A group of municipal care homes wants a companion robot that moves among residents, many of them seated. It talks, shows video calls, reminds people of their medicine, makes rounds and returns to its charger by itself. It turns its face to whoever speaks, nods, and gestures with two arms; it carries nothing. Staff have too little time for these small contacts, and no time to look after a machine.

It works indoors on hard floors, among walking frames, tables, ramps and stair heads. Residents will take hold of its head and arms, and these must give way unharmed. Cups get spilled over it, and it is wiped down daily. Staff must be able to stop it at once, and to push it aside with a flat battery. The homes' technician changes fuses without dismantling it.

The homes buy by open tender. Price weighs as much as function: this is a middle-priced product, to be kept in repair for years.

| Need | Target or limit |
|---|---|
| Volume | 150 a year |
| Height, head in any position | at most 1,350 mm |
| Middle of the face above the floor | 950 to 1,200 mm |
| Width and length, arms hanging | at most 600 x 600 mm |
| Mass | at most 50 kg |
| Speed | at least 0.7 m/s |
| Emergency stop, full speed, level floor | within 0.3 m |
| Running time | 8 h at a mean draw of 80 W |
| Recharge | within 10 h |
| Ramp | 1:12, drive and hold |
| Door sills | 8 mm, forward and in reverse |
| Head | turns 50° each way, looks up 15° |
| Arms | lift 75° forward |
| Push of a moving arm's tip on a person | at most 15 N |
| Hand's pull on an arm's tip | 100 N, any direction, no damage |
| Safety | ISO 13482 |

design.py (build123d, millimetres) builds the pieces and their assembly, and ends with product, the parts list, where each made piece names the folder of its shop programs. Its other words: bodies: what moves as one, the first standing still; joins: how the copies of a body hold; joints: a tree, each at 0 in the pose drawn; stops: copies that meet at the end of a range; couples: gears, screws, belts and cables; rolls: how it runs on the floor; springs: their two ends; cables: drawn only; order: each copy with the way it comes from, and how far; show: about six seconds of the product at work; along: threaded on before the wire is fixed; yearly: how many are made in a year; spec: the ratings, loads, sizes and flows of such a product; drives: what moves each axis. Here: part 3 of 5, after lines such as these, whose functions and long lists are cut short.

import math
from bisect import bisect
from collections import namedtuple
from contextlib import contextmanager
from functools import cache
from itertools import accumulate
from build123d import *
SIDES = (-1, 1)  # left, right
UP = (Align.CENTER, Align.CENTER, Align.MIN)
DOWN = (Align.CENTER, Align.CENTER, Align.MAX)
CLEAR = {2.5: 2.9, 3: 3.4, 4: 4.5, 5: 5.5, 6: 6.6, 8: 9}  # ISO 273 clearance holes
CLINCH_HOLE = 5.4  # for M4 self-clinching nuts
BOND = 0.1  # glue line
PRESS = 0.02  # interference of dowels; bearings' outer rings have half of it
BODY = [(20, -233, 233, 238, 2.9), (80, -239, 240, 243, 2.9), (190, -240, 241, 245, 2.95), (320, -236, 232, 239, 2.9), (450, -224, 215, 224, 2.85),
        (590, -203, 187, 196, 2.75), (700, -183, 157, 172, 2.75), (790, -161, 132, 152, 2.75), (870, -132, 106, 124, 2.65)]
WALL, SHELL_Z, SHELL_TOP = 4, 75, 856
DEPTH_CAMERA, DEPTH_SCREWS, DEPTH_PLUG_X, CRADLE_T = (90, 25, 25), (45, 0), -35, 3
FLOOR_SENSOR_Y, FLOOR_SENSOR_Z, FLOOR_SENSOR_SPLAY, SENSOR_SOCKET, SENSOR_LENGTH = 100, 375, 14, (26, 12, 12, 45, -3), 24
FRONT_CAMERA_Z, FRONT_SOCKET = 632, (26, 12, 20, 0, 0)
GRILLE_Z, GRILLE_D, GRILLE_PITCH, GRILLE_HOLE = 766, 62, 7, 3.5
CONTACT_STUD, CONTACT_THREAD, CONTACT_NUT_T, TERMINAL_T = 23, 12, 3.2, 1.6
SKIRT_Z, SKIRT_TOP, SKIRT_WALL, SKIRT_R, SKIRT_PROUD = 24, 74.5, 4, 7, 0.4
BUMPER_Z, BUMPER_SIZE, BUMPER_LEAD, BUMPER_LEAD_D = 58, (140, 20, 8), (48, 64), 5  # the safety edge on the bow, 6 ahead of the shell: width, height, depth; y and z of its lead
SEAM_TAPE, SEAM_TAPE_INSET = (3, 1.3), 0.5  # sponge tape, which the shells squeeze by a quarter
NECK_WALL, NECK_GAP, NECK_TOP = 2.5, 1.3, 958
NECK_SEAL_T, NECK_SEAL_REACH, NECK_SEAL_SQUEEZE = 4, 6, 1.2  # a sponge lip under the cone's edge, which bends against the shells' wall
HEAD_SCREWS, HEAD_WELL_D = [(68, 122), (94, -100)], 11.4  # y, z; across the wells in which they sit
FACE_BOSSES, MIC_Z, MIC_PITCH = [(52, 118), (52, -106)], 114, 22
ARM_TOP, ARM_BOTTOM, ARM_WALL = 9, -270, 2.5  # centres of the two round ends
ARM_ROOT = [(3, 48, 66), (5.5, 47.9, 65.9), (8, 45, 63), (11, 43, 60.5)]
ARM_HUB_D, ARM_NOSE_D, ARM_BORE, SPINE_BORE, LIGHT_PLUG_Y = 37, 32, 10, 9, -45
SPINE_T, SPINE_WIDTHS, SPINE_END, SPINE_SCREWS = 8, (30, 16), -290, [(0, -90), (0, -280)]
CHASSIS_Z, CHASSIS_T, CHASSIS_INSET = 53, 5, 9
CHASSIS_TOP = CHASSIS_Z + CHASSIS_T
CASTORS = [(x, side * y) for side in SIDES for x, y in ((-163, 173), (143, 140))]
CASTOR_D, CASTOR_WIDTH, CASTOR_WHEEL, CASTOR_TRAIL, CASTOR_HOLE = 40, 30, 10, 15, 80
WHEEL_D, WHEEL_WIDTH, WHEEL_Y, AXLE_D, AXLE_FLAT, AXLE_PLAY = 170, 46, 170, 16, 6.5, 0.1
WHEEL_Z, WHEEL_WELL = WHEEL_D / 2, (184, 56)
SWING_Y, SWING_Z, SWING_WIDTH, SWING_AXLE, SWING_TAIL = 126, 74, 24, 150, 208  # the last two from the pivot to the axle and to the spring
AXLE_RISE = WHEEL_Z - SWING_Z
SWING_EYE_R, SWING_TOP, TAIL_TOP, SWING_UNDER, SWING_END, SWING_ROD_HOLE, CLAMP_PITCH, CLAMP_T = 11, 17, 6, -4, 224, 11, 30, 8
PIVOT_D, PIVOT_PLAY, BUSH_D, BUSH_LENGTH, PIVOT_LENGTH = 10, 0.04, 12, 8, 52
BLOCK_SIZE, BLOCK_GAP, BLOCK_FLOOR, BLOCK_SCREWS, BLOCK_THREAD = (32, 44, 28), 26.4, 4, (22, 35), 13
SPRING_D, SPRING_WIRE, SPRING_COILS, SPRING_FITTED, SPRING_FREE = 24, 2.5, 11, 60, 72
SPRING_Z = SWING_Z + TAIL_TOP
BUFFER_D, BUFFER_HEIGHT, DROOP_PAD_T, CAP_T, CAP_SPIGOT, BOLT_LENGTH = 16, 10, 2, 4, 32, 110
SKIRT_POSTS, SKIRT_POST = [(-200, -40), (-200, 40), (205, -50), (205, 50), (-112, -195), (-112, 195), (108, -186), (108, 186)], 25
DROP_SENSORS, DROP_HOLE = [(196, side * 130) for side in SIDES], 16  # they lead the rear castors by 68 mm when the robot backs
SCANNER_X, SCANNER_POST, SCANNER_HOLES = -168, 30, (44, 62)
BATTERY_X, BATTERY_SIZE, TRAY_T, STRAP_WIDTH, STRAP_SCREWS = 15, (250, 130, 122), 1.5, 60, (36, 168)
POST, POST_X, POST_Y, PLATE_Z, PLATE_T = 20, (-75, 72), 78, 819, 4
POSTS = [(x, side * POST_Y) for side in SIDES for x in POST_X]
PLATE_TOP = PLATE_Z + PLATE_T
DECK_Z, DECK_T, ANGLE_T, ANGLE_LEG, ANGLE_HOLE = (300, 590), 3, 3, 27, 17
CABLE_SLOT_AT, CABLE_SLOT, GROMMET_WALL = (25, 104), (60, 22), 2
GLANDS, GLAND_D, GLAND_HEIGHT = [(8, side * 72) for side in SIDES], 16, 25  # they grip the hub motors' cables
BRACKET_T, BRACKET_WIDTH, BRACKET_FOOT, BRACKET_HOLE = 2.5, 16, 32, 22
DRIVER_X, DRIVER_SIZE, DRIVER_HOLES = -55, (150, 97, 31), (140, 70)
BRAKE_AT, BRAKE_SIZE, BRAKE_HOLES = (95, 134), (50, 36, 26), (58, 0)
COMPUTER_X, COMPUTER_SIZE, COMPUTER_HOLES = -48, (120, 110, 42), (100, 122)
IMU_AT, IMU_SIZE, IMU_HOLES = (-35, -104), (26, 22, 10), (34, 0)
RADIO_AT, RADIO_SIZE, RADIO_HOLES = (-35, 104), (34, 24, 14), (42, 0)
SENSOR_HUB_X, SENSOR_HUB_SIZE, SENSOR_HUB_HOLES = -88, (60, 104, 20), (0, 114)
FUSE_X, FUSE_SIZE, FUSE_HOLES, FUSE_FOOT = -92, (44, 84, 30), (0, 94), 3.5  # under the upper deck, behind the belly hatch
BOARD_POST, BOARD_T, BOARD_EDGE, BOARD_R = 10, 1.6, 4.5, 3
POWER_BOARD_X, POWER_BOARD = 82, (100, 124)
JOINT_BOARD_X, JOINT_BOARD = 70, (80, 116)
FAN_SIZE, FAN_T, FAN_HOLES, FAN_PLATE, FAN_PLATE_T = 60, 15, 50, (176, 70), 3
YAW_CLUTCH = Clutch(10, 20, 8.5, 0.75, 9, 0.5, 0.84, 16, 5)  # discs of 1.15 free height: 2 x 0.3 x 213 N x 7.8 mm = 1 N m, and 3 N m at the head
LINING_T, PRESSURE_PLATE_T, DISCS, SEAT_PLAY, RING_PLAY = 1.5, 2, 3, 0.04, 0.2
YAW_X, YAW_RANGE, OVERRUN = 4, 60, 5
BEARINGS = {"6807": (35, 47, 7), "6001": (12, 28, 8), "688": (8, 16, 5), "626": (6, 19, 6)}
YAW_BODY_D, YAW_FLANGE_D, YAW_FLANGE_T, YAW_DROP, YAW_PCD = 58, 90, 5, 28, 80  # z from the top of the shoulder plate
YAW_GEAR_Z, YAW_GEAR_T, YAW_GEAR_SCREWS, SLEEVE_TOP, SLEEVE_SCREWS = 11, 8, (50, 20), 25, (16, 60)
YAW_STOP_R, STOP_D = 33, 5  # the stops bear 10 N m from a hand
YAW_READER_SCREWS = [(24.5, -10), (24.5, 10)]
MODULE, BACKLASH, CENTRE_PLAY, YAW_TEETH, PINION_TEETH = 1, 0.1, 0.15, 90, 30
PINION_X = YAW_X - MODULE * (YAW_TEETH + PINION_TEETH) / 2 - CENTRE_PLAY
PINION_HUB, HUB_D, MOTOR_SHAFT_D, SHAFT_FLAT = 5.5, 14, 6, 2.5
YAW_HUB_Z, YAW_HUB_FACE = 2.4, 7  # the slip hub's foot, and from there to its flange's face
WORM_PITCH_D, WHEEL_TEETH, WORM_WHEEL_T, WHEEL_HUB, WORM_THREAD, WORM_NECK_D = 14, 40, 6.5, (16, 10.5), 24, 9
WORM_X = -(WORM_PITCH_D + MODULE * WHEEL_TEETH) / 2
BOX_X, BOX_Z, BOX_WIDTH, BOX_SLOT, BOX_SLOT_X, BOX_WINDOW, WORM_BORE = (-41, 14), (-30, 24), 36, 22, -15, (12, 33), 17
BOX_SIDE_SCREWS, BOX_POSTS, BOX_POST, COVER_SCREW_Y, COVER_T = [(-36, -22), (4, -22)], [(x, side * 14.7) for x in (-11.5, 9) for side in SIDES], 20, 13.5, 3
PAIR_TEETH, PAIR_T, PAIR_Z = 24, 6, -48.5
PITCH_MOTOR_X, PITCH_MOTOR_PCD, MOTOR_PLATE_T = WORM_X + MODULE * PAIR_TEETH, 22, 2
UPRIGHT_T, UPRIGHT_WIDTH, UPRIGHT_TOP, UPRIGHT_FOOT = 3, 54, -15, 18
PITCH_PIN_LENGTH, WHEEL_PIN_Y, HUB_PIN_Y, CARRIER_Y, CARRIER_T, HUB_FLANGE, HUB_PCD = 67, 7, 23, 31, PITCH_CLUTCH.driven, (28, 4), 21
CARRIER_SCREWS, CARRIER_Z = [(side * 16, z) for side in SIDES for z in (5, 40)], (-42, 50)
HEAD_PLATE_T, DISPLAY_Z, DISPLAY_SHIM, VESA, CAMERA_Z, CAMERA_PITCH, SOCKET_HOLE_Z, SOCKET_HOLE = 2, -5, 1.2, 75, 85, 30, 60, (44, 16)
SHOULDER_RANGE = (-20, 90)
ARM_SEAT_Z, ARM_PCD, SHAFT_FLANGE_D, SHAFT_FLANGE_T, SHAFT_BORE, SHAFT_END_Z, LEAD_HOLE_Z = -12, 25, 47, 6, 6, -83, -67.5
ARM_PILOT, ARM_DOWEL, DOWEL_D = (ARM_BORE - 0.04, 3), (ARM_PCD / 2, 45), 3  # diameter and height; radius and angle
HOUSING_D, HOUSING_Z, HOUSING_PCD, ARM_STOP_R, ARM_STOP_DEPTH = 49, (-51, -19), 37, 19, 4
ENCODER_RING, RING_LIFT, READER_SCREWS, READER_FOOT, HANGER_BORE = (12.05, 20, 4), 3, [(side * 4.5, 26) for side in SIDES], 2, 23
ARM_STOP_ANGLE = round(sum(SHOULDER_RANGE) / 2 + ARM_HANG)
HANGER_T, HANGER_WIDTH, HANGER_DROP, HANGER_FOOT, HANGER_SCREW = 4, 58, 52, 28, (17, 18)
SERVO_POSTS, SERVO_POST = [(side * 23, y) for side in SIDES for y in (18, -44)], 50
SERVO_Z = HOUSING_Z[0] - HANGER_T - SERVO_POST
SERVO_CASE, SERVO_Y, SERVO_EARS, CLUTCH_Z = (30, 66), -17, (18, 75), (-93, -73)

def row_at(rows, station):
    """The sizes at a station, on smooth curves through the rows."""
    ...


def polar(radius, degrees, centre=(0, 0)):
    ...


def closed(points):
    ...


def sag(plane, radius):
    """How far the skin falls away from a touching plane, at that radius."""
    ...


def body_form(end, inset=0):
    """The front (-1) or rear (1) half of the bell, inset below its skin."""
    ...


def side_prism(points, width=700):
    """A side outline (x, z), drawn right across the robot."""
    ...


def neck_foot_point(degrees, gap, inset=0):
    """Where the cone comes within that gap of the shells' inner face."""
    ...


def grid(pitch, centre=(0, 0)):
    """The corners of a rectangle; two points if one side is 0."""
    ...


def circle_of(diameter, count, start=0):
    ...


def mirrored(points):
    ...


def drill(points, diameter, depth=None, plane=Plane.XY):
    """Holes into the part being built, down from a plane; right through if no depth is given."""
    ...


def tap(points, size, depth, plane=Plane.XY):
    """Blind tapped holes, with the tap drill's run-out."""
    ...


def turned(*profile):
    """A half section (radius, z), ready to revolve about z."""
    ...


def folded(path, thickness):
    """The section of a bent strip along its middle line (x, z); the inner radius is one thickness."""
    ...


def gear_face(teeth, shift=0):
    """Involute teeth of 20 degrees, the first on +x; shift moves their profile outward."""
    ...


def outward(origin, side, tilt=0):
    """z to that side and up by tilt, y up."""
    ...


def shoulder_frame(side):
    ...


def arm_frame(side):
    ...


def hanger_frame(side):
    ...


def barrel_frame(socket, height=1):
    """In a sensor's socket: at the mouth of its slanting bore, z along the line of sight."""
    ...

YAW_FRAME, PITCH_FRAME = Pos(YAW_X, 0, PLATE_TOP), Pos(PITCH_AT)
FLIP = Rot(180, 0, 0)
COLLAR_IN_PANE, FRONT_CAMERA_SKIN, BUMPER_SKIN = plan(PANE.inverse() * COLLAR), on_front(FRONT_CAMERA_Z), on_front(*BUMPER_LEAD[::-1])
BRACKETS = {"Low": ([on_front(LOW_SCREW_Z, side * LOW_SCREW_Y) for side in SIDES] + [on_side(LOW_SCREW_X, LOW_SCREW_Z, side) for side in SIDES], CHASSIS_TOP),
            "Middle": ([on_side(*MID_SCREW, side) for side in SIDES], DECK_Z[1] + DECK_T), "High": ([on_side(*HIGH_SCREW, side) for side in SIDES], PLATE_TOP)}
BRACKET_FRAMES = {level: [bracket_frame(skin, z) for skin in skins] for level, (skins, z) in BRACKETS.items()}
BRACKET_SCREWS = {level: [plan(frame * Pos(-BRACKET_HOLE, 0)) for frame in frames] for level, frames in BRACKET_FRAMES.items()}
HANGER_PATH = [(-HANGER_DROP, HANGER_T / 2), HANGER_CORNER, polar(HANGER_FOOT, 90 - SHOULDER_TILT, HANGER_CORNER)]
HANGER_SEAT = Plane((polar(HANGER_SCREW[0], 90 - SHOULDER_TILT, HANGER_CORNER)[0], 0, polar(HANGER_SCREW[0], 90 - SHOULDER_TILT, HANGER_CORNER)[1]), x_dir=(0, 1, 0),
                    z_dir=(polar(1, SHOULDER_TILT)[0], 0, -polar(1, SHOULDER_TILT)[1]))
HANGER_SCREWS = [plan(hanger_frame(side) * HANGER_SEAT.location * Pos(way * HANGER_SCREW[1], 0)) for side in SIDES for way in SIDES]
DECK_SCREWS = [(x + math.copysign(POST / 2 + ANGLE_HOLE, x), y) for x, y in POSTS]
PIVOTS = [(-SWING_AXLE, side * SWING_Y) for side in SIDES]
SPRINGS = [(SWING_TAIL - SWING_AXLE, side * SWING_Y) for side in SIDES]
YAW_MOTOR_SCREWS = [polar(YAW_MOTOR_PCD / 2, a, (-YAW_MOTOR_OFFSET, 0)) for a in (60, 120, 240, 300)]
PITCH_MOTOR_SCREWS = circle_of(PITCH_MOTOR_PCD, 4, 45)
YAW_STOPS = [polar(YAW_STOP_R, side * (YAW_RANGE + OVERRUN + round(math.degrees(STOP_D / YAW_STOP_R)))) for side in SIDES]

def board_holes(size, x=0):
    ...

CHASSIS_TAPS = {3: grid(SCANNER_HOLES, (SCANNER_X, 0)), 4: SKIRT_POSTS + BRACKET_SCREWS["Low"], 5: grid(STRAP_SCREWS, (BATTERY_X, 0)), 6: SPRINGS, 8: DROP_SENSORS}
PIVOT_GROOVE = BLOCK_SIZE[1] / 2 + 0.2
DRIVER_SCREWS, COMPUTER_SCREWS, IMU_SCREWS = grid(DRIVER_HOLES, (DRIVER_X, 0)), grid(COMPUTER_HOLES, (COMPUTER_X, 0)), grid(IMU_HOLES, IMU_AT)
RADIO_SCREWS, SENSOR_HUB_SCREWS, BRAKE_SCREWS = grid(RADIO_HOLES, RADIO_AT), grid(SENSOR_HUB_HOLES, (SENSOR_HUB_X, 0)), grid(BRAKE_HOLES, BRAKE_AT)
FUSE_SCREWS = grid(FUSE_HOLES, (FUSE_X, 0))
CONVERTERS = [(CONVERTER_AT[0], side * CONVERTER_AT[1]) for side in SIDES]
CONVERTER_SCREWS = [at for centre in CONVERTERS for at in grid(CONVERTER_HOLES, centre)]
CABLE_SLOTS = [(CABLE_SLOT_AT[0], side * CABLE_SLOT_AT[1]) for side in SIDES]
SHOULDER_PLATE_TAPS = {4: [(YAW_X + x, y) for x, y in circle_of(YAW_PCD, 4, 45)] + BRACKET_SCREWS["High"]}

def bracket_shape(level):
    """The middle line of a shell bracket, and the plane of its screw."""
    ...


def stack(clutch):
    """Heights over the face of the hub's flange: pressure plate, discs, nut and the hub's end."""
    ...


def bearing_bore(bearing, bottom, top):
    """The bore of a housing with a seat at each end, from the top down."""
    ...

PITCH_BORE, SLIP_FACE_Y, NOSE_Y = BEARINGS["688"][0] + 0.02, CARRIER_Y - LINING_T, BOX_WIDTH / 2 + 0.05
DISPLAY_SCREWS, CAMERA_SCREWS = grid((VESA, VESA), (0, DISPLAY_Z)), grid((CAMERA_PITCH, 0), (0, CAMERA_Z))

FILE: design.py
def make_head_plate():
    (top_y, top), (bottom_y, bottom) = HEAD_SCREWS
    with BuildPart() as plate:
        with BuildSketch() as outline:
            right = [(bottom_y + 12, bottom - 14), (bottom_y + 12, bottom + 12), (52, -52), (52, 70), (top_y + 12, top - 12), (top_y + 12, top + 10)]
            Polygon(*right, *[(-y, z) for y, z in right[::-1]], align=None)
            fillet(outline.vertices(), 7)
            with Locations((0, SOCKET_HOLE_Z)):
                SlotOverall(*SOCKET_HOLE, mode=Mode.SUBTRACT)
            with Locations((0, MIC_Z - 3), (0, -80)):
                SlotOverall(70, 22, mode=Mode.SUBTRACT)
        extrude(amount=HEAD_PLATE_T)
        drill(mirrored(HEAD_SCREWS) + CARRIER_SCREWS, CLINCH_HOLE)
        drill(DISPLAY_SCREWS, CLEAR[4])  # VESA 75
        drill(mirrored(FACE_BOSSES) + CAMERA_SCREWS, CLEAR[3])
        drill([(0, CAMERA_Z)], 12)
    return plate.part


# ================================================================ shoulders
def make_shoulder_hanger():
    with BuildPart() as hanger:
        extrude(folded(HANGER_PATH, HANGER_T), amount=HANGER_WIDTH / 2, both=True)
        drill([(0, 0)], HANGER_BORE)
        drill([(y, x) for x, y in READER_SCREWS], 2.5)
        drill(circle_of(HOUSING_PCD, 4, 45), CLEAR[4])
        drill([(y, x) for x, y in SERVO_POSTS], 4)
        drill(grid((2 * HANGER_SCREW[1], 0)), 4, 2 * HANGER_T, HANGER_SEAT.offset(HANGER_T))
    return hanger.part


ARM_STOP_SWEEP = (SHOULDER_RANGE[1] - SHOULDER_RANGE[0]) / 2 + OVERRUN


def make_shoulder_housing():
    radius, (bottom, top) = HOUSING_D / 2, HOUSING_Z
    with BuildPart() as housing:
        revolve(turned((radius - 0.5, bottom), (radius, bottom + 0.5), (radius, top - 0.5), (radius - 0.5, top), *bearing_bore("6001", bottom, top)), axis=Axis.Z)
        with BuildSketch(Plane.XY.offset(top)):  # the stop pin runs in this slot
            SlotArc(Edge.make_circle(ARM_STOP_R, start_angle=90 - ARM_STOP_SWEEP, end_angle=90 + ARM_STOP_SWEEP), STOP_D + 1)
        extrude(amount=-ARM_STOP_DEPTH, mode=Mode.SUBTRACT)
        tap(circle_of(HOUSING_PCD, 4, 45), 4, 8, Plane((0, 0, bottom), x_dir=(1, 0, 0), z_dir=(0, 0, -1)))
    return housing.part


ARM_STOPS = [polar(ARM_STOP_R, 90 - side * ARM_STOP_ANGLE) for side in SIDES]


def make_shoulder_shaft():
    journal, bore, flange, (inner, outer), under = BEARINGS["6001"][0] / 2, SHAFT_BORE / 2, SHAFT_FLANGE_D / 2, HOUSING_Z, ARM_SEAT_Z - SHAFT_FLANGE_T
    pilot, top = ARM_PILOT[0] / 2, ARM_SEAT_Z + ARM_PILOT[1]
    with BuildPart() as shaft:  # from quenched and tempered bar; the groove takes a DIN 471 circlip of 12
        revolve(turned((bore, SHAFT_END_Z), (journal - 0.5, SHAFT_END_Z), (journal, SHAFT_END_Z + 0.5), (journal, inner - 1.1), (journal - 0.25, inner - 1.1), (journal - 0.25, inner),
                       (journal, inner), (journal, outer), (journal + 1.5, outer), (journal + 1.5, under), (flange, under), (flange, ARM_SEAT_Z),
                       (pilot, ARM_SEAT_Z), (pilot, top - 0.5), (pilot - 0.5, top), (bore, top)), axis=Axis.Z)
        drill(circle_of(ARM_PCD, 4), 3)
        drill([polar(*ARM_DOWEL)], DOWEL_D - PRESS)
        drill(ARM_STOPS, STOP_D - PRESS)
        drill([(0, LEAD_HOLE_Z)], 6, journal + 1, Plane.XZ.offset(journal + 1))  # the light's lead leaves here
    return shaft.part


SPINE_Z = ARM_ROOT[-1][0]


def make_arm_hub():
    """Its nose passes through the floor of the root's cup and stands on the shaft's flange, on a pilot and a dowel: no plastic lies under the screws."""
    radius, nose, bore, step, height = ARM_HUB_D / 2, ARM_NOSE_D / 2, ARM_BORE / 2, ARM_WALL + 0.1, SPINE_Z - ARM_SEAT_Z
    with BuildPart() as hub:
        revolve(turned((bore, 0), (nose - 0.5, 0), (nose, 0.5), (nose, step), (radius - 0.5, step), (radius, step + 0.5), (radius, height), (bore, height)), axis=Axis.Z)
        drill(circle_of(ARM_PCD, 4), CLEAR[3])
        drill([polar(*ARM_DOWEL)], DOWEL_D + 0.1)
    return hub.part


def make_arm_spine():
    """Takes a pull of 100 N at the arm's tip past the plastic, into the hub."""
    root, tip = (width / 2 for width in SPINE_WIDTHS)
    with BuildPart() as spine:
        with BuildSketch():
            with BuildLine():
                neck = -math.sqrt((ARM_HUB_D / 2) ** 2 - root ** 2)
                ThreePointArc((root, neck), (0, ARM_HUB_D / 2), (-root, neck))
                Line((-root, neck), (-tip, SPINE_END))
                ThreePointArc((-tip, SPINE_END), (0, SPINE_END - tip), (tip, SPINE_END))
                Line((tip, SPINE_END), (root, neck))
            make_face()
        extrude(amount=SPINE_T)
        drill([(0, 0)], SPINE_BORE)
        drill(circle_of(ARM_PCD, 4), CLEAR[3])
        drill(SPINE_SCREWS, 4)
    return spine.part


SERVO_SCREWS = grid(SERVO_EARS, (0, SERVO_Y))


def make_servo_plate():
    with BuildPart() as plate:
        with BuildSketch():
            with Locations((0, SERVO_Y)):
                RectangleRounded(HANGER_WIDTH, SERVO_EARS[1] + 14, 5)
                RectangleRounded(SERVO_CASE[0] + 0.6, SERVO_CASE[1] + 0.6, 1.5, mode=Mode.SUBTRACT)
        extrude(amount=COVER_T)
        drill(SERVO_POSTS, CLEAR[4])
        drill(SERVO_SCREWS, 3)
    return plate.part


# ================================================================ standard parts
HEADS = {2.5: (4.5, 2), 3: (5.5, 2.5), 4: (7, 3), 5: (8.5, 4), 6: (10, 5)}  # ISO 4762: head, key
FLATS = {3: 5.5, 4: 7, 6: 10, 8: 13}


def hexagon(flats, height, z=0, mode=Mode.ADD):
    extrude(Pos(0, 0, z) * Face(Wire.make_polygon(circle_of(flats / math.cos(math.pi / 6), 6))), amount=height, dir=(0, 0, 1), mode=mode)


@cache
def make_cap_screw(size, length):
    head, key = HEADS[size]
    with BuildPart() as screw:
        Cylinder(head / 2, size, align=UP)
        Cylinder(size / 2, length, align=DOWN)
        hexagon(key, size, size / 2, Mode.SUBTRACT)
    return screw.part


@cache
def make_button_screw(length):
    with BuildPart() as screw:  # ISO 7380 M4
        revolve(turned((0, -length), (2, -length), (2, 0), (3.8, 0), (3.8, 0.35), (3.1, 1.3), (1.6, 2.2), (0, 2.2)), axis=Axis.Z)
        hexagon(2.5, 2, 0.9, Mode.SUBTRACT)
    return screw.part


def make_countersunk_screw(length):
    with BuildPart() as screw:  # ISO 10642 M4
        revolve(turned((0, -length), (2, -length), (2, -2.48), (4.48, 0), (0, 0)), axis=Axis.Z)
        hexagon(2.5, 2, -2, Mode.SUBTRACT)
    return screw.part


def make_disc_spring(clutch):
    """Drawn as the nut presses it."""
    outside, bore, thickness, height = clutch.outside / 2, (clutch.seat + RING_PLAY) / 2, clutch.disc_t, clutch.disc_set
    with BuildPart() as spring:
        revolve(turned((outside, 0), (outside, thickness), (bore, height), (bore, height - thickness)), axis=Axis.Z)
    return spring.part


def make_lining(clutch):
    return make_ring(clutch.seat + RING_PLAY, clutch.outside, LINING_T)


def make_worm_wheel():
    """Toward its faces the teeth rise and lean, so that they wrap round the worm."""
    half, worm = WORM_WHEEL_T / 2, WORM_PITCH_D / 2
    lean, rise = math.degrees(math.asin(half / worm)) / WHEEL_TEETH, worm - math.sqrt(worm ** 2 - half ** 2)
    with BuildPart() as wheel:
        add(Solid.make_loft([Pos(0, 0, k * half) * gear_face(WHEEL_TEETH, abs(k) * rise).rotate(Axis.Z, k * lean).outer_wire() for k in (-1, 0, 1)]))
        Cylinder(WHEEL_HUB[0] / 2, WHEEL_HUB[1], align=UP)
        drill([(0, 0)], PITCH_BORE)
        drill([(0, WHEEL_PIN_Y)], 3, plane=Plane.YZ)
    return wheel.part


@cache
def make_tapping_screw(size, length):
    head, height = 0.95 * size, 0.83 * size
    with BuildPart() as screw:
        revolve(turned((0, -length), (0.3, -length), (size / 2, 0.8 * size - length), (size / 2, 0), (head, 0), (head, 0.6 * height), (0.65 * head, height), (0, height)), axis=Axis.Z)
        with Locations((0, 0, height)):
            for turn in (0, 90):
                Box(size, 0.6, 2, rotation=(0, 0, turn), mode=Mode.SUBTRACT)
    return screw.part


def make_nut(size, height, flats=None):
    with BuildPart() as nut:
        hexagon(flats or FLATS[size], height)
        drill([(0, 0)], size)
    return nut.part


def make_lock_nut(size, height, overall):
    with BuildPart() as nut:
        hexagon(FLATS[size], height)
        Cylinder(0.45 * FLATS[size], overall, align=UP)
        drill([(0, 0)], size)
    return nut.part


def make_bonding_nut():
    with BuildPart() as nut:
        Cylinder(8, 1.2, align=UP)
        Cylinder(3.5, 6, align=UP)
        drill([(0, 0)], 4)
    return nut.part


def make_bolt():
    with BuildPart() as bolt:
        hexagon(FLATS[6], 4)
        Cylinder(3, BOLT_LENGTH, align=DOWN)
    return bolt.part


def make_set_screw():
    with BuildPart() as screw:
        Cylinder(1.5, 4, align=DOWN)
        hexagon(1.5, 2, -2, Mode.SUBTRACT)
    return screw.part


def make_dowel(diameter, length):
    with BuildPart() as dowel:
        Cylinder(diameter / 2, length, align=UP)
        chamfer(dowel.edges().filter_by(GeomType.CIRCLE), diameter / 10)
    return dowel.part

def make_ring(bore, outside, height, z=0):
    with BuildPart() as ring:
        with Locations((0, 0, z)):
            Cylinder(outside / 2, height, align=UP)
        if bore:
            drill([(0, 0)], bore)
    return ring.part


def make_standoff(size, length, stud):
    with BuildPart() as standoff:
        hexagon(FLATS[size], length)
        Cylinder(size / 2, stud, align=DOWN)
        drill([(0, 0, length)], size, 2 * size)
    return standoff.part


def make_bearing(name, ring):
    bore, outside, width = BEARINGS[name]
    split_at = bore + 0.32 * (outside - bore)
    return make_ring(bore, split_at, width) if ring == "inner" else make_ring(split_at + 0.1, outside, width)


def make_clip(groove, outside, thickness, mouth):
    with BuildPart() as clip:
        add(make_ring(groove, outside, thickness))
        Box(outside, mouth, 5, align=(Align.MAX, Align.CENTER, Align.CENTER), mode=Mode.SUBTRACT)
    return clip.part


def make_flanged(bore, body, length, flange, thickness):
    """A flange on z = 0 with a round body below it."""
    with BuildPart() as part:
        Cylinder(flange / 2, thickness, align=UP)
        Cylinder(body / 2, length, align=DOWN)
        if bore:
            drill([(0, 0)], bore)
    return part.part


def make_grommet(slot, panel):
    """Lines an oblong hole in a panel that stands on z = 0."""
    with BuildPart() as grommet:
        for z, height, grow in ((-GROMMET_WALL, GROMMET_WALL, 2), (0, panel, 0), (panel, GROMMET_WALL, 2)):
            with BuildSketch(Plane.XY.offset(z)):
                SlotOverall(*(size + grow * GROMMET_WALL for size in slot))
                SlotOverall(*(size - 2 * GROMMET_WALL for size in slot), mode=Mode.SUBTRACT)
            extrude(amount=height)
    return grommet.part


def make_cable_gland():
    with BuildPart() as gland:
        revolve(turned((0, -8), (GLAND_D / 2, -8), (GLAND_D / 2, 6), (10.5, 6), (10.5, GLAND_HEIGHT - 5), (7.5, GLAND_HEIGHT), (0, GLAND_HEIGHT)), axis=Axis.Z)
        hexagon(19, 3.5)
        drill([(0, 0)], 7.2)
    return gland.part


def make_neck_seal():
    """As it lies under the cone's edge, before the shells squeeze it."""
    inner, outer = (closed([neck_foot_point(degrees, gap, NECK_WALL) for degrees in range(0, 360, 6)]).edge() for gap in (NECK_SEAL_REACH, -NECK_SEAL_SQUEEZE))
    corners = [inner, outer, Pos(0, 0, -NECK_SEAL_T) * outer, Pos(0, 0, -NECK_SEAL_T) * inner]
    with BuildPart() as seal:
        add(Solid(Shell([Face.make_surface_from_curves(a, b) for a, b in zip(corners, corners[1:] + corners[:1])])))
    return seal.part


def make_seam_tape():
    """As it lies on the front shell's edge, before the rear shell squeezes it."""
    heights = [SHELL_Z + (SHELL_TOP - SHELL_Z) * k / 24 for k in range(25)]
    with BuildPart() as tape:
        with BuildSketch(Plane.YZ):
            with BuildLine():
                outer, inner = (Spline(*[(row_at(BODY, z)[2] - inset, z) for z in heights]) for inset in (SEAM_TAPE_INSET, SEAM_TAPE_INSET + SEAM_TAPE[0]))
                Line(outer @ 0, inner @ 0)
                Line(outer @ 1, inner @ 1)
            make_face()
        extrude(amount=SEAM_TAPE[1] / 2, both=True)
    return tape.part


def make_safety_edge():
    width, height, depth = BUMPER_SIZE
    with BuildPart() as edge:
        add(side_prism([(x, BUMPER_Z + way * height / 2) for x, way in ((-300, -1), (-150, -1), (-150, 1), (-300, 1))], width))
        add(body_form(-1, -SKIRT_PROUD - BOND - depth), mode=Mode.INTERSECT)
        add(body_form(-1, -SKIRT_PROUD - BOND), mode=Mode.SUBTRACT)
    return edge.part


def make_ring_terminal():
    with BuildPart() as terminal:
        with BuildSketch():
            with Locations((2, 0)):
                SlotOverall(12, 8)
        extrude(amount=TERMINAL_T)
        with Locations((10.5, 0, 2.1)):
            Cylinder(2.1, 7, rotation=(0, 90, 0))
        drill([(0, 0)], 4.3)
    return terminal.part


def make_slot_nut():
    with BuildPart() as nut:
        with BuildSketch(Plane.XZ):
            Polygon(*[(side * x, -z) for side in SIDES for x, z in [(2.9, 0.6), (2.9, 1.8), (5.1, 1.8), (5.1, 3.3), (3.3, 5.1)][::side]], align=None)
        extrude(amount=5, both=True)
        drill([(0, 0)], 5)
    return nut.part


CASTOR_AXLE = Location((CASTOR_TRAIL, 0, CASTOR_D / 2 - CHASSIS_Z), (90, 0, 0))


def make_castor_stem():
    with BuildPart() as stem:
        Cylinder(4, 15, align=UP)
        hexagon(13, 3, -3)
        Cylinder(3.5, 21, align=DOWN)
    return stem.part


def make_castor_hood():
    gap = CASTOR_WIDTH - 2 * CASTOR_WHEEL
    with BuildPart() as hood:
        with Locations(CASTOR_AXLE):
            Cylinder(CASTOR_D / 2 - 4, gap - 0.6)
        with Locations((0, 0, -3.1)):
            Cylinder(gap / 2 - 0.5, 24, align=DOWN)
            Cylinder(8, 8, align=DOWN)
        drill([(0, 0)], 7.1, 21.1)
        with Locations(CASTOR_AXLE):
            Cylinder(3.05, gap, mode=Mode.SUBTRACT)
    return hood.part


def make_castor_wheels():
    with BuildPart() as wheels:
        with Locations(*[CASTOR_AXLE * Pos(0, 0, side * (CASTOR_WIDTH - CASTOR_WHEEL) / 2) for side in SIDES]):
            Cylinder(CASTOR_D / 2, CASTOR_WHEEL)
        fillet(wheels.edges().filter_by(GeomType.CIRCLE), 2.5)
        with Locations(CASTOR_AXLE):
            Cylinder(3, CASTOR_WIDTH - 2)
    return wheels.part


AXLE_SHOULDER = SWING_Y + SWING_WIDTH / 2 - WHEEL_Y
AXLE_END = AXLE_SHOULDER - SWING_WIDTH - 6
LEVER_Z, LEVER_LENGTH, LEVER_SPREAD = AXLE_SHOULDER + 4, 55, 30


def make_hub_motor_stator():
    with BuildPart() as stator:
        revolve(turned((0, AXLE_END), (AXLE_D / 2, AXLE_END), (AXLE_D / 2, AXLE_SHOULDER), (12, AXLE_SHOULDER), (12, -14), (62, -14), (62, 14), (0, 14)), axis=Axis.Z)
        with Locations((0, AXLE_FLAT + 5, AXLE_END)):
            Box(AXLE_D, 10, AXLE_SHOULDER - AXLE_END, align=UP, mode=Mode.SUBTRACT)
        with Locations(*[Location((0, 0, LEVER_Z), (0, 0, side * LEVER_SPREAD / 2)) for side in SIDES]):
            Box(8, LEVER_LENGTH, 4, align=(Align.CENTER, Align.MIN, Align.CENTER))
    return stator.part


def make_hub_motor_rotor():
    half = WHEEL_WIDTH / 2
    with BuildPart() as rotor:
        revolve(turned((12.05, -half), (71, -half), (71, half), (0, half), (0, 14.2), (62.6, 14.2), (62.6, -14.2), (12.05, -14.2)), axis=Axis.Z)
    return rotor.part


def make_tyre():
    with BuildPart() as tyre:
        add(make_ring(142, WHEEL_D, WHEEL_WIDTH, -WHEEL_WIDTH / 2))
        fillet(tyre.edges().filter_by(GeomType.CIRCLE).sort_by(SortBy.RADIUS)[-2:], 10)
    return tyre.part


def make_boxed_unit(size, holes=None, fins=0, foot=2):
    """A case on a foot with holes for M3."""
    with BuildPart() as unit:
        with BuildSketch():
            RectangleRounded(size[0] - 18 * bool(holes and 0 < holes[0] < size[0] and holes[1] < size[1]), size[1], 3)
        extrude(amount=size[2])
        if fins:
            with Locations((0, 0, size[2])):
                with GridLocations(0, size[1] / (fins + 1), 1, fins):
                    Box(size[0] / 2, 4, 8, mode=Mode.SUBTRACT)
        if holes:
            with BuildSketch():
                RectangleRounded(max(holes[0] + 8, size[0]), max(holes[1] + 8, size[1]), 3)
            extrude(amount=foot)
            drill(grid(holes), CLEAR[3])
    return unit.part


def make_scanner():
    with BuildPart() as scanner:
        with BuildSketch():
            RectangleRounded(SCANNER_HOLES[0] + 12, SCANNER_HOLES[1] + 9, 5)
        extrude(amount=2)
        Cylinder(28, 22, align=UP)
        Cylinder(25, 43, align=UP)
        fillet(scanner.edges().sort_by(Axis.Z)[-1], 4)
        drill(grid(SCANNER_HOLES), CLEAR[3])
    return scanner.part


def make_fan():
    with BuildPart() as fan:
        with BuildSketch():
            RectangleRounded(FAN_SIZE, FAN_SIZE, 4)
            Circle(FAN_SIZE / 2 - 1.5, mode=Mode.SUBTRACT)
            Circle(12)
            Rectangle(FAN_SIZE, 2)
        extrude(amount=FAN_T)
        with Locations((0, 0, FAN_T / 2)):
            with PolarLocations(19, 6, 30):
                Box(17, 13, 1, rotation=(40, 0, 0))
        drill(grid((FAN_HOLES, FAN_HOLES)), CLEAR[4])
    return fan.part


def make_gear_motor(diameter, gears, length, boss, screws, offset=0):
    """The gearbox's front lies on z = 0, and the shaft runs up the z axis."""
    with BuildPart() as motor:
        with Locations((-offset, 0)):
            Cylinder(diameter / 2, gears, align=DOWN)
            Cylinder(diameter / 2 - 1, length, align=DOWN)
        Cylinder(boss[0] / 2, boss[1], align=UP)
        drill([(0, 0, boss[1])], MOTOR_SHAFT_D + 0.1, boss[1] + 8)
        drill(screws, 3, 5)
    return motor.part


def make_motor_shaft(length, flat):
    with BuildPart() as shaft:
        add(make_ring(0, MOTOR_SHAFT_D, length + 7.9, -7.9))
        with Locations((0, -SHAFT_FLAT - 2, length)):
            Box(10, 4, flat, align=DOWN, mode=Mode.SUBTRACT)
    return shaft.part


def make_yaw_reader():
    with BuildPart() as reader:
        with Locations((26.5, 0, 0)):
            Box(10, 28, 1.5, align=DOWN)
        with Locations((28, 0, 0)):
            Box(7, 12, 11, align=DOWN)
        drill(YAW_READER_SCREWS, CLEAR[2.5])
        drill([(0, 0)], 43.6)
    return reader.part


def make_reader():
    """It stands on z = 0; its head faces the ring across 0.5 mm."""
    _, outside, width = ENCODER_RING
    head, behind = outside / 2 + 0.5, (Align.CENTER, Align.MIN, Align.MIN)
    with BuildPart() as reader:
        with Locations((0, head + 3)):
            Box(15, READER_SCREWS[0][1] + 0.5 - head, READER_FOOT, align=behind)
            Box(10, 5, RING_LIFT + width, align=behind)
        with Locations((0, head, RING_LIFT)):
            Box(10, 3, width, align=behind)
        drill(READER_SCREWS, CLEAR[2.5])
    return reader.part


def make_servo_case():
    with BuildPart() as case:
        with BuildSketch(Plane.XY.offset(-36)):
            with Locations((0, SERVO_Y)):
                RectangleRounded(*SERVO_CASE, 2)
        extrude(amount=46)
        with Locations((0, SERVO_Y)):
            Box(SERVO_CASE[0] - 4, SERVO_EARS[1] + 8, 3, align=UP)
        Cylinder(8, 11.5, align=UP)
        drill([(0, 0, 11.5)], 8.1, 8)
        drill(SERVO_SCREWS, CLEAR[3])
    return case.part


def make_slip_clutch():
    inner, outer = CLUTCH_Z
    with BuildPart() as clutch:
        revolve(turned((4, inner), (12, inner), (12, inner + 12), (10, inner + 12), (10, outer), (6, outer), (6, SHAFT_END_Z), (0, SHAFT_END_Z), (0, inner + 7), (4, inner + 7)), axis=Axis.Z)
    return clutch.part


def make_face_display():
    """10.1 inches; its VESA 75 bosses end on z = 0."""
    with BuildPart() as display:
        with Locations((0, 0, -12)):
            Box(229, 149, 6, align=DOWN)
        with Locations((0, 8, -6)):
            Box(120, 130, 6, align=DOWN)
        with Locations((0, SOCKET_HOLE_Z - DISPLAY_Z, -1)):
            Box(30, 9, 5, align=DOWN)
        with GridLocations(VESA, VESA, 2, 2):
            Cylinder(4.5, 6, align=DOWN)
        drill(grid((VESA, VESA)), 4, 8)
    return display.part


def make_face_camera():
    with BuildPart() as camera:
        Box(CAMERA_PITCH + 10, 16, 9, align=DOWN)
        Cylinder(7, 18, align=DOWN)
        drill(grid((CAMERA_PITCH, 0)), 3, 6)
    return camera.part


def make_depth_camera():
    with BuildPart() as camera:
        Box(*DEPTH_CAMERA, align=DOWN)
        drill([(*at, 4 - DEPTH_CAMERA[2]) for at in grid(DEPTH_SCREWS)], 3, 4)
    return camera.part


def make_slab(length, width, height):
    with BuildPart() as unit:
        Box(length, width, height, align=DOWN)
    return unit.part


def make_speaker():
    with BuildPart() as speaker:
        revolve(turned((0, -5.5), (8, -5.5), (8, -3.5), (18, -1.5), (18, 0), (16, 0), (6, -2), (0, -1.5)), axis=Axis.Z)
    return speaker.part


def make_stop_head():
    with BuildPart() as head:
        revolve(turned((0, 8), (9, 8), (9, 16), (15, 17), (15, 22), (11, 25), (0, 26)), axis=Axis.Z)
    return head.part


def make_stop_block():
    with BuildPart() as block:
        Box(24, 24, 26, align=UP)
    return block.part


def make_release_knob():
    with BuildPart() as knob:
        with Locations((0, 0, 8)):
            Cylinder(11, 5, align=UP)
        with BuildSketch(Plane.XY.offset(10)):
            SlotOverall(44, 10, rotation=90)
        extrude(amount=14)
        fillet(knob.faces().sort_by(Axis.Z)[-1].edges(), 3)
    return knob.part


def make_charge_socket():
    with BuildPart() as socket:
        revolve(turned((0, -12), (6, -12), (6, 0), (7.5, 0), (7.5, 2), (6, 2), (6, 8), (4.5, 8), (4.5, 1), (0, 1)), axis=Axis.Z)
        with GridLocations(4, 0, 2, 1):
            Cylinder(0.6, 6, align=UP)
    return socket.part


def make_power_button():
    with BuildPart() as button:
        revolve(turned((0, -24), (11, -24), (11, 0), (13.5, 0), (13.5, 1), (12, 2), (9.5, 2), (9.5, 1.2), (8.5, 1.2), (8.5, 2), (0, 2)), axis=Axis.Z)
    return button.part


# ================================================================ where the copies stand, in the order in which they go in
PLACES, BODIES, JOINS, STEPS = {}, {"base": []}, [], [[]]
HERE, X, Y, Z = Location(), Vector(1, 0, 0), Vector(0, 1, 0), Vector(0, 0, 1)
HAND = {-1: "left", 1: "right"}


def numbers(vector):
    return [round(value, 4) + 0.0 for value in vector]


def heading(place, way=Z):
    return (place * Pos(way)).position - place.position


def spots(points, z, frame=HERE, turn=HERE):
    return [frame * Pos(x, y, z) * turn for x, y in points]


def lifted(planes, z, turn=HERE):
    return [plane.location * Pos(0, 0, z) * turn for plane in planes]


def inside_wall(planes, radius):
    """Behind a shell's wall, for something flat of that radius; z points in."""
    return [plane.location * Pos(0, 0, -WALL - sag(plane, radius) - 0.02) * FLIP for plane in planes]


def stand(piece, place, body="base"):
    PLACES.setdefault(piece, []).append(place)
    BODIES.setdefault(body, []).append(f"{piece}-{len(PLACES[piece])}")
    return BODIES[body][-1]


def put(names, way, travel):
    path = {"path": [numbers(move) for move in way]} if isinstance(way, list) else {"from": numbers(way), "travel": travel}
    STEPS[-1].append({"put": names, **(path if STEPS[-1] else {})})
    return names


def fit(piece, places, body="base", way=Z, travel=30, **joins):
    """Each copy comes in by itself, from a way in its own frame; joins are given as kind=copy."""
    names = []
    for place in places if isinstance(places, list) else [places]:
        names += put([stand(piece, place, body)], heading(place, way), travel)
        JOINS.extend([names[-1], other, kind] for kind, other in joins.items())
    return names if isinstance(places, list) else names[0]


def screw(size, length, places, body="base"):
    """Cap and button screws are bought with a locking patch, which, unlike a liquid lock, spares ABS."""
    return fit(f"Cap screw M{size}x{length}, nylon patch", places, body, travel=length + 5)


def button_screw(length, places, body="base"):
    return fit(f"Button screw M4x{length}, nylon patch", places, body, travel=length + 5)


def clinch(places, sheet, body="base"):
    fit("Clinch nut M4", places, body, travel=10, press=sheet)


def bearing(name, place, housing, fixed, turning, way=Z):
    outer, inner = put([stand(f"Bearing {name} outer ring", place, fixed), stand(f"Bearing {name} inner ring", place, turning)], heading(place, way), 40)
    JOINS.append([outer, housing, "press"])
    return inner


@contextmanager
def group(name, way, travel=None):
    STEPS.append([])
    yield
    steps = STEPS.pop()
    STEPS[-1].append({"group": name, "steps": steps})
    put([f"@{name}"], way, travel)


def build_chassis():
    chassis = fit("Chassis plate", Pos(0, 0, CHASSIS_Z))
    for k, place in enumerate(spots(CASTORS, CHASSIS_Z), 1):
        put([stand("Castor stem", place), stand("Castor hood", place, f"castor {k}"), stand("Castor wheels", place, f"castor wheels {k}")], -Z, 30)
    fit("Lock nut M8", spots(CASTORS, CHASSIS_TOP))
    for side, pivot, seat in zip(SIDES, PIVOTS, SPRINGS):
        swing, wheel, hinge = f"{HAND[side]} swing arm", f"{HAND[side]} wheel", Pos(*pivot, SWING_Z)
        fit("Pivot block", Pos(*pivot, CHASSIS_TOP))
        screw(5, 16, spots(grid(BLOCK_SCREWS, pivot), CHASSIS_Z, turn=FLIP))
        fit("Spring bolt, thread lock", Pos(*seat, CHASSIS_Z) * FLIP, travel=BOLT_LENGTH + 5)
        fit("Droop pad", Pos(*seat, CHASSIS_TOP), travel=BOLT_LENGTH, glue=chassis)
        with group(swing, Z, BOLT_LENGTH):
            arm = fit("Swing arm", hinge, swing)
            fit("Pivot bush", [hinge * outward((0, way * SWING_WIDTH / 2, 0), way) for way in SIDES], swing, press=arm)
        fit("Pivot pin", hinge * outward((0, 0, 0), side), travel=PIVOT_LENGTH + 5)
        fit("Pivot clip", [hinge * outward((0, way * PIVOT_GROOVE, 0), way) * Rot(0, 0, 90) for way in SIDES], way=X, travel=20)
        hub = outward((0, side * WHEEL_Y, WHEEL_Z), side)
        put([stand("Hub motor stator", hub, swing), stand("Hub motor rotor", hub, wheel), stand("Tyre", hub, wheel)], Z, 100)
        fit("Axle clamp", hinge * Pos(SWING_AXLE, 0, AXLE_RISE + AXLE_FLAT), swing)
        screw(6, 16, spots(grid((CLAMP_PITCH, 0), (SWING_AXLE, 0)), AXLE_RISE + AXLE_FLAT + CLAMP_T, hinge), swing)
        top = SPRING_Z + SPRING_FITTED
        fit("Wheel spring", Pos(*seat, SPRING_Z), travel=90)
        with group(f"{HAND[side]} spring cap", Z, 70):
            cap = fit("Spring cap", Pos(*seat, top))
            fit("Rubber buffer", Pos(*seat, top - CAP_SPIGOT) * FLIP, glue=cap)
        fit("Lock nut M6", Pos(*seat, top + CAP_T))
    fit("Drop sensor", spots(DROP_SENSORS, SKIRT_Z + 5), travel=40)
    fit("Sensor nut", spots(DROP_SENSORS, CHASSIS_TOP))
    fit("Standoff M3x30", spots(CHASSIS_TAPS[3], CHASSIS_TOP))
    fit("Laser scanner", Pos(SCANNER_X, 0, CHASSIS_TOP + SCANNER_POST))
    screw(3, 6, spots(CHASSIS_TAPS[3], CHASSIS_TOP + SCANNER_POST + 2))
    tray = Pos(BATTERY_X, 0, CHASSIS_TOP + TRAY_T)
    fit("Battery tray", Pos(BATTERY_X, 0, CHASSIS_TOP))
    battery = fit("Battery", tray)
    fit("Battery pad", tray * Pos(0, 0, BATTERY_SIZE[2]), glue=battery)
    fit("Battery strap", tray * Rot(0, 0, 90), travel=140)
    screw(5, 8, spots(CHASSIS_TAPS[5], CHASSIS_TOP + 2 * TRAY_T))
    fit("Standoff M4x25", spots(SKIRT_POSTS, CHASSIS_Z, turn=FLIP))


def on_post(post, z):
    """On a post's outer face: z out, y up."""
    out = math.copysign(1, post[0])
    return Plane((post[0] + out * POST / 2, post[1], z), x_dir=(0, out, 0), z_dir=(out, 0, 0))


FLOOR_SENSOR, FRONT_CAMERA = barrel_frame(SENSOR_SOCKET) * Pos(0, 0, -SENSOR_SOCKET[2] / 2), FRONT_CAMERA_SKIN.location * barrel_frame(FRONT_SOCKET)
FAN_FRAME = on_post((POST_X[1], 0), GRILLE_Z).location


def fit_board(piece, size, x, z):
    fit("Standoff M3x10", spots(board_holes(size, x), z))
    fit(piece, Pos(x, 0, z + BOARD_POST))
    screw(3, 6, spots(board_holes(size, x), z + BOARD_POST + BOARD_T))


def fit_brackets(level):
    for k, frame in enumerate(BRACKET_FRAMES[level], 1):
        with group(f"{level.lower()} bracket {k}", Z, 30):
            clinch(frame * bracket_shape(level)[1].location * Pos(0, 0, -BRACKET_T) * FLIP, fit(f"{level} shell bracket", frame))
    screw(4, 8, spots(BRACKET_SCREWS[level], BRACKETS[level][1] + BRACKET_T))


def fit_deck(piece, z):
    faces = [on_post(post, z - ANGLE_HOLE) for post in POSTS]
    fit("Slot nut", lifted(faces, 0), way=Y, travel=PLATE_Z - z + 30)
    for k, face in enumerate(faces, 1):
        frame = Plane(face.origin + Z * ANGLE_HOLE, x_dir=face.z_dir, z_dir=Z).location
        with group(f"{piece.lower()} angle {k}", face.z_dir, 30):
            clinch(frame * Pos(ANGLE_HOLE, 0, -ANGLE_T) * FLIP, fit("Deck angle", frame))
    screw(5, 8, lifted(faces, ANGLE_T))
    with group(piece.lower(), Z, PLATE_Z - z + 30):
        deck = fit(piece, Pos(0, 0, z))
        fit("Deck grommet", spots(CABLE_SLOTS, z))
        if z == DECK_Z[0]:
            fit("Cable gland", spots(GLANDS, z + DECK_T))
            fit("Gland nut", spots(GLANDS, z, turn=FLIP))
            fit("Sensor hub", Pos(SENSOR_HUB_X, 0, z) * FLIP)
            screw(3, 6, spots(SENSOR_HUB_SCREWS, z - 2, turn=FLIP))
        else:
            clinch(spots(BRACKET_SCREWS["Middle"], z, turn=FLIP), deck)
            fit("Fuse block", Pos(FUSE_X, 0, z) * FLIP)
            screw(3, 6, spots(FUSE_SCREWS, z - FUSE_FOOT, turn=FLIP))
    screw(4, 10, spots(DECK_SCREWS, z + DECK_T))
    return z + DECK_T


def fit_yaw_bearings():
    """On the bench press. A tube through the empty lower seat backs the upper bearing's inner ring while the sleeve goes in;
    then a mandrel pushes both rings of the lower bearing, with the plate and the sleeve's flange on the anvil."""
    with group("yaw housing", Z, 40):
        housing = fit("Yaw housing", YAW_FRAME)
        upper = bearing("6807", YAW_FRAME * Pos(0, 0, YAW_FLANGE_T - BEARINGS["6807"][2]), housing, "base", "neck")
        fit("Stop pin 5x10", spots(YAW_STOPS, 0, YAW_FRAME), press=housing)
    screw(4, 10, spots(SHOULDER_PLATE_TAPS[4][:4], PLATE_TOP + YAW_FLANGE_T))
    with group("yaw sleeve", Z, 70):
        sleeve = fit("Yaw sleeve", YAW_FRAME, "neck")
        fit("Yaw gear", YAW_FRAME * Pos(0, 0, YAW_GEAR_Z), "neck", -Z, 70)
        screw(3, 12, spots(grid(YAW_GEAR_SCREWS), SLEEVE_TOP, YAW_FRAME), "neck")
        fit("Stop pin 5x18", YAW_FRAME * Pos(YAW_STOP_R, 0, SLEEVE_TOP - 18), "neck", press=sleeve)
    lower = bearing("6807", YAW_FRAME * Pos(0, 0, -YAW_DROP), housing, "base", "neck", -Z)
    JOINS.extend([ring, sleeve, "press"] for ring in (upper, lower))
    fit("Circlip 35", YAW_FRAME * Pos(0, 0, -YAW_DROP) * FLIP, "neck", travel=20)


def build_frame():
    fit_brackets("Low")
    fit("Post", spots(POSTS, CHASSIS_TOP))
    screw(5, 16, spots(POSTS, CHASSIS_Z, turn=FLIP))
    z = fit_deck("Lower deck", DECK_Z[0])
    fit("Wheel driver", Pos(DRIVER_X, 0, z))
    fit("Brake relay", Pos(*BRAKE_AT, z))
    fit("Drive converter", Pos(*CONVERTERS[0], z))
    fit("Logic converter", Pos(*CONVERTERS[1], z))
    screw(3, 6, spots(DRIVER_SCREWS + BRAKE_SCREWS + CONVERTER_SCREWS, z + 2))
    fit_board("Power board", POWER_BOARD, POWER_BOARD_X, z)
    z = fit_deck("Upper deck", DECK_Z[1])
    fit("Computer", Pos(COMPUTER_X, 0, z))
    fit("Inertial sensor", Pos(*IMU_AT, z))
    fit("Radio module", Pos(*RADIO_AT, z))
    screw(3, 6, spots(COMPUTER_SCREWS + IMU_SCREWS + RADIO_SCREWS, z + 2))
    fit_board("Joint board", JOINT_BOARD, JOINT_BOARD_X, z)
    fit_brackets("Middle")
    faces = [on_post(post, GRILLE_Z) for post in POSTS if post[0] > 0]
    fit("Slot nut", lifted(faces, 0), way=Y, travel=70)
    with group("fan plate", X, 30):
        clinch(spots(grid((FAN_HOLES, FAN_HOLES)), 0, FAN_FRAME, FLIP), fit("Fan plate", FAN_FRAME))
    screw(5, 8, lifted(faces, FAN_PLATE_T))
    with group("neck base", Z, 60):
        fit("Shoulder plate", Pos(0, 0, PLATE_Z))
        fit_yaw_bearings()
    screw(5, 16, spots(POSTS, PLATE_TOP))
    fit_brackets("High")


def set_screw(hub, body):
    fit("Set screw M3x4, thread lock", hub * Pos(0, -SHAFT_FLAT - 4, PINION_HUB / 2) * Rot(90, 0, 0), body, travel=8)


def fit_pinion(piece, place, body, way=Z):
    fit(piece, place, body, way)
    set_screw(place, body)


def fit_clutch(axis, clutch, face, driven, place, body):
    """What goes onto a slip hub whose flange is at face."""
    plate, discs, nut, end = stack(clutch)
    with group(f"{axis.lower()} linings", heading(face), end + 5):
        piece = fit(driven, place, body)
        fit(f"{axis} lining", [face * Pos(0, 0, LINING_T) * FLIP, face * Pos(0, 0, plate - LINING_T)], body, glue=piece)
    fit(f"{axis} pressure plate", face * Pos(0, 0, plate), body)
    for k in range(DISCS):
        fit(f"{axis} disc spring", face * Pos(0, 0, discs + (k + k % 2) * clutch.disc_set) * Rot(180 * k, 0, 0), body, Z * (-1) ** k)
    fit(f"{axis} slip nut, thread lock", face * Pos(0, 0, nut), body)


def build_yaw():
    motor = Pos(PINION_X, 0, PLATE_Z)
    put([stand("Yaw motor", motor), stand("Yaw motor shaft", motor, "yaw pinion")], -Z, 40)
    screw(3, 8, spots(YAW_MOTOR_SCREWS, PLATE_T, motor))
    fit("Neck upright", [YAW_FRAME * Pos(0, 0, SLEEVE_TOP) * Rot(0, 0, side * 90) for side in SIDES], "neck")
    screw(4, 8, spots(grid(SLEEVE_SCREWS), SLEEVE_TOP + UPRIGHT_T, YAW_FRAME), "neck")
    under = YAW_FRAME * Pos(0, 0, -YAW_DROP)
    fit("Yaw encoder", under, way=-Z, travel=20)
    screw(2.5, 6, spots(YAW_READER_SCREWS, -1.5, under, FLIP))
    fit("Yaw encoder ring", under * Pos(0, 0, -5) * FLIP, "neck", travel=20, glue="Yaw sleeve-1")
    hub = Pos(PINION_X, 0, PLATE_TOP + YAW_HUB_Z)
    face = hub * Pos(0, 0, YAW_HUB_FACE)
    with group("yaw clutch", Z, 40):
        fit("Yaw slip hub", face, "yaw pinion")
        fit_clutch("Yaw", YAW_CLUTCH, face, "Yaw pinion", face * Location((0, 0, LINING_T), (0, 0, 180 / PINION_TEETH)), "yaw pinion")
    set_screw(hub, "yaw pinion")


def across(y, side=1):
    return PITCH_FRAME * outward((0, y, 0), side)


def cross_pin(place, z):
    return place * Pos(-8, 0, z) * Rot(0, -90, 0)


def build_pitch():
    worm, motor = PITCH_FRAME * Pos(WORM_X, 0), PITCH_FRAME * Pos(PITCH_MOTOR_X, 0, BOX_Z[0] - BOX_POST - MOTOR_PLATE_T)
    half_tooth = Rot(0, 0, 180 / PAIR_TEETH)
    with group("pitch drive", Z, 140):
        box = fit("Pitch gearbox", PITCH_FRAME, "neck")
        screw_shaft = fit("Worm", worm, "worm", travel=90)
        for face in (worm * Pos(0, 0, BOX_Z[1]), worm * Pos(0, 0, BOX_Z[0]) * FLIP):
            JOINS.append([bearing("626", face * Pos(0, 0, -BEARINGS["626"][2]), box, "neck", "worm"), screw_shaft, "press"])
            fit("Worm cover", face, "neck")
            screw(3, 8, spots(grid((0, 2 * COVER_SCREW_Y)), COVER_T, face), "neck")
        # the pin goes in through the empty right seat, with the left inner ring on the anvil; then a mandrel pushes both rings of the right bearing, with box and pin on the anvil
        seats = [across(side * (BOX_WIDTH / 2 - BEARINGS["688"][2]), side) for side in SIDES]
        left = bearing("688", seats[0], box, "neck", "head")
        wheel = fit("Worm wheel", across(0), "head", -X, 50)
        pin = fit("Pitch pin", across(0), "head", travel=PITCH_PIN_LENGTH)
        right = bearing("688", seats[1], box, "neck", "head")
        JOINS.extend([ring, pin, "press"] for ring in (left, right))
        fit("Spring pin", cross_pin(across(0), WHEEL_PIN_Y), "head", press=wheel)
        fit_pinion("Pitch gear", worm * Pos(0, 0, PAIR_Z), "worm", -Z)
        fit("Standoff M3x20", spots(BOX_POSTS, BOX_Z[0], PITCH_FRAME, FLIP), "neck")
        with group("pitch motor", -Z, 40):
            fit("Motor plate", motor * Pos(-PITCH_MOTOR_X, 0), "neck")
            put([stand("Pitch motor", motor, "neck"), stand("Pitch motor shaft", motor * half_tooth, "pitch pinion")], -Z, 30)
            screw(3, 6, spots(PITCH_MOTOR_SCREWS, MOTOR_PLATE_T, motor), "neck")
            fit_pinion("Pitch gear", PITCH_FRAME * Pos(PITCH_MOTOR_X, 0, PAIR_Z) * half_tooth, "pitch pinion")
        screw(3, 6, spots(BOX_POSTS, BOX_Z[0] - BOX_POST - MOTOR_PLATE_T, PITCH_FRAME, FLIP), "neck")
    for side in SIDES:
        screw(4, 8, spots([(-side * x, z) for x, z in BOX_SIDE_SCREWS], UPRIGHT_T, across(side * BOX_WIDTH / 2, side)), "neck")


def fit_reader(piece, place, body="base"):
    fit(piece, place, body, travel=35)
    screw(2.5, 6, spots(READER_SCREWS, READER_FOOT, place), body)

def build_shoulder(side):
    frame, turning, arm = shoulder_frame(side), arm_frame(side), f"{HAND[side]} arm"
    inner, servo = HOUSING_Z[0] - HANGER_T, shoulder_frame(side) * Pos(0, 0, SERVO_Z)
    with group(f"{HAND[side]} shoulder", [-Z * 2, Y * side * 160]):
        housing = fit("Shoulder housing", frame)
        first = bearing("6001", frame * Pos(0, 0, HOUSING_Z[1] - BEARINGS["6001"][2]), housing, "base", arm)  # pressed as in yaw: the second bearing follows the shaft
        with group(f"{HAND[side]} shaft", heading(frame), 70):
            shaft = fit("Shoulder shaft", turning, arm)
            fit("Stop pin 5x10", turning * Pos(*ARM_STOPS[side > 0], ARM_SEAT_Z - 10), arm, press=shaft)
            fit("Dowel 3x10", turning * Pos(*polar(*ARM_DOWEL), ARM_SEAT_Z - SHAFT_FLANGE_T), arm, press=shaft)
        second = bearing("6001", frame * Pos(0, 0, HOUSING_Z[0]), housing, "base", arm, -Z)
        JOINS.extend([ring, shaft, "press"] for ring in (first, second))
        fit("Circlip 12", turning * Pos(0, 0, HOUSING_Z[0]) * FLIP, arm)
        fit("Arm encoder ring", turning * Pos(0, 0, inner - RING_LIFT) * FLIP, arm, glue=shaft)
        fit("Shaft grommet", turning * Pos(0, -BEARINGS["6001"][0] / 2, LEAD_HOLE_Z) * Rot(90, 0, 0), arm, travel=8, glue=shaft)
        fit("Shoulder hanger", hanger_frame(side))
        screw(4, 10, spots(circle_of(HOUSING_PCD, 4, 45), inner, frame, FLIP))
        fit_reader("Arm encoder", frame * Location((0, 0, inner), (0, 180, 0)))
        fit("Standoff M4x50", spots(SERVO_POSTS, inner, frame, FLIP))
        clutch = fit("Slip clutch", turning, arm, -Z, clamp=shaft)
        with group(f"{HAND[side]} servo", heading(frame, -Z), 30):
            fit("Servo plate", servo * Pos(0, 0, -COVER_T))
            spline = put([stand("Shoulder servo", servo), stand("Shoulder servo spline", turning * Pos(0, 0, SERVO_Z), arm)], heading(frame), 50)[1]
            screw(3, 6, spots(SERVO_SCREWS, 3, servo))
        JOINS.append([clutch, spline, "press"])
        screw(4, 8, spots(SERVO_POSTS, -COVER_T, servo, FLIP))
    screw(4, 8, spots([at for at in HANGER_SCREWS if at[1] * side > 0], PLATE_TOP))


def fit_lugs(piece, skins, shell):
    for skin in skins:
        with group(f"lug {len(PLACES.get('Insert M4', [])) + 1}", -skin.z_dir, 30):
            lug = fit(piece, skin.location, glue=shell)
            fit("Insert M4", skin.location * Pos(0, 0, -WALL - 0.4), travel=10, press=lug)
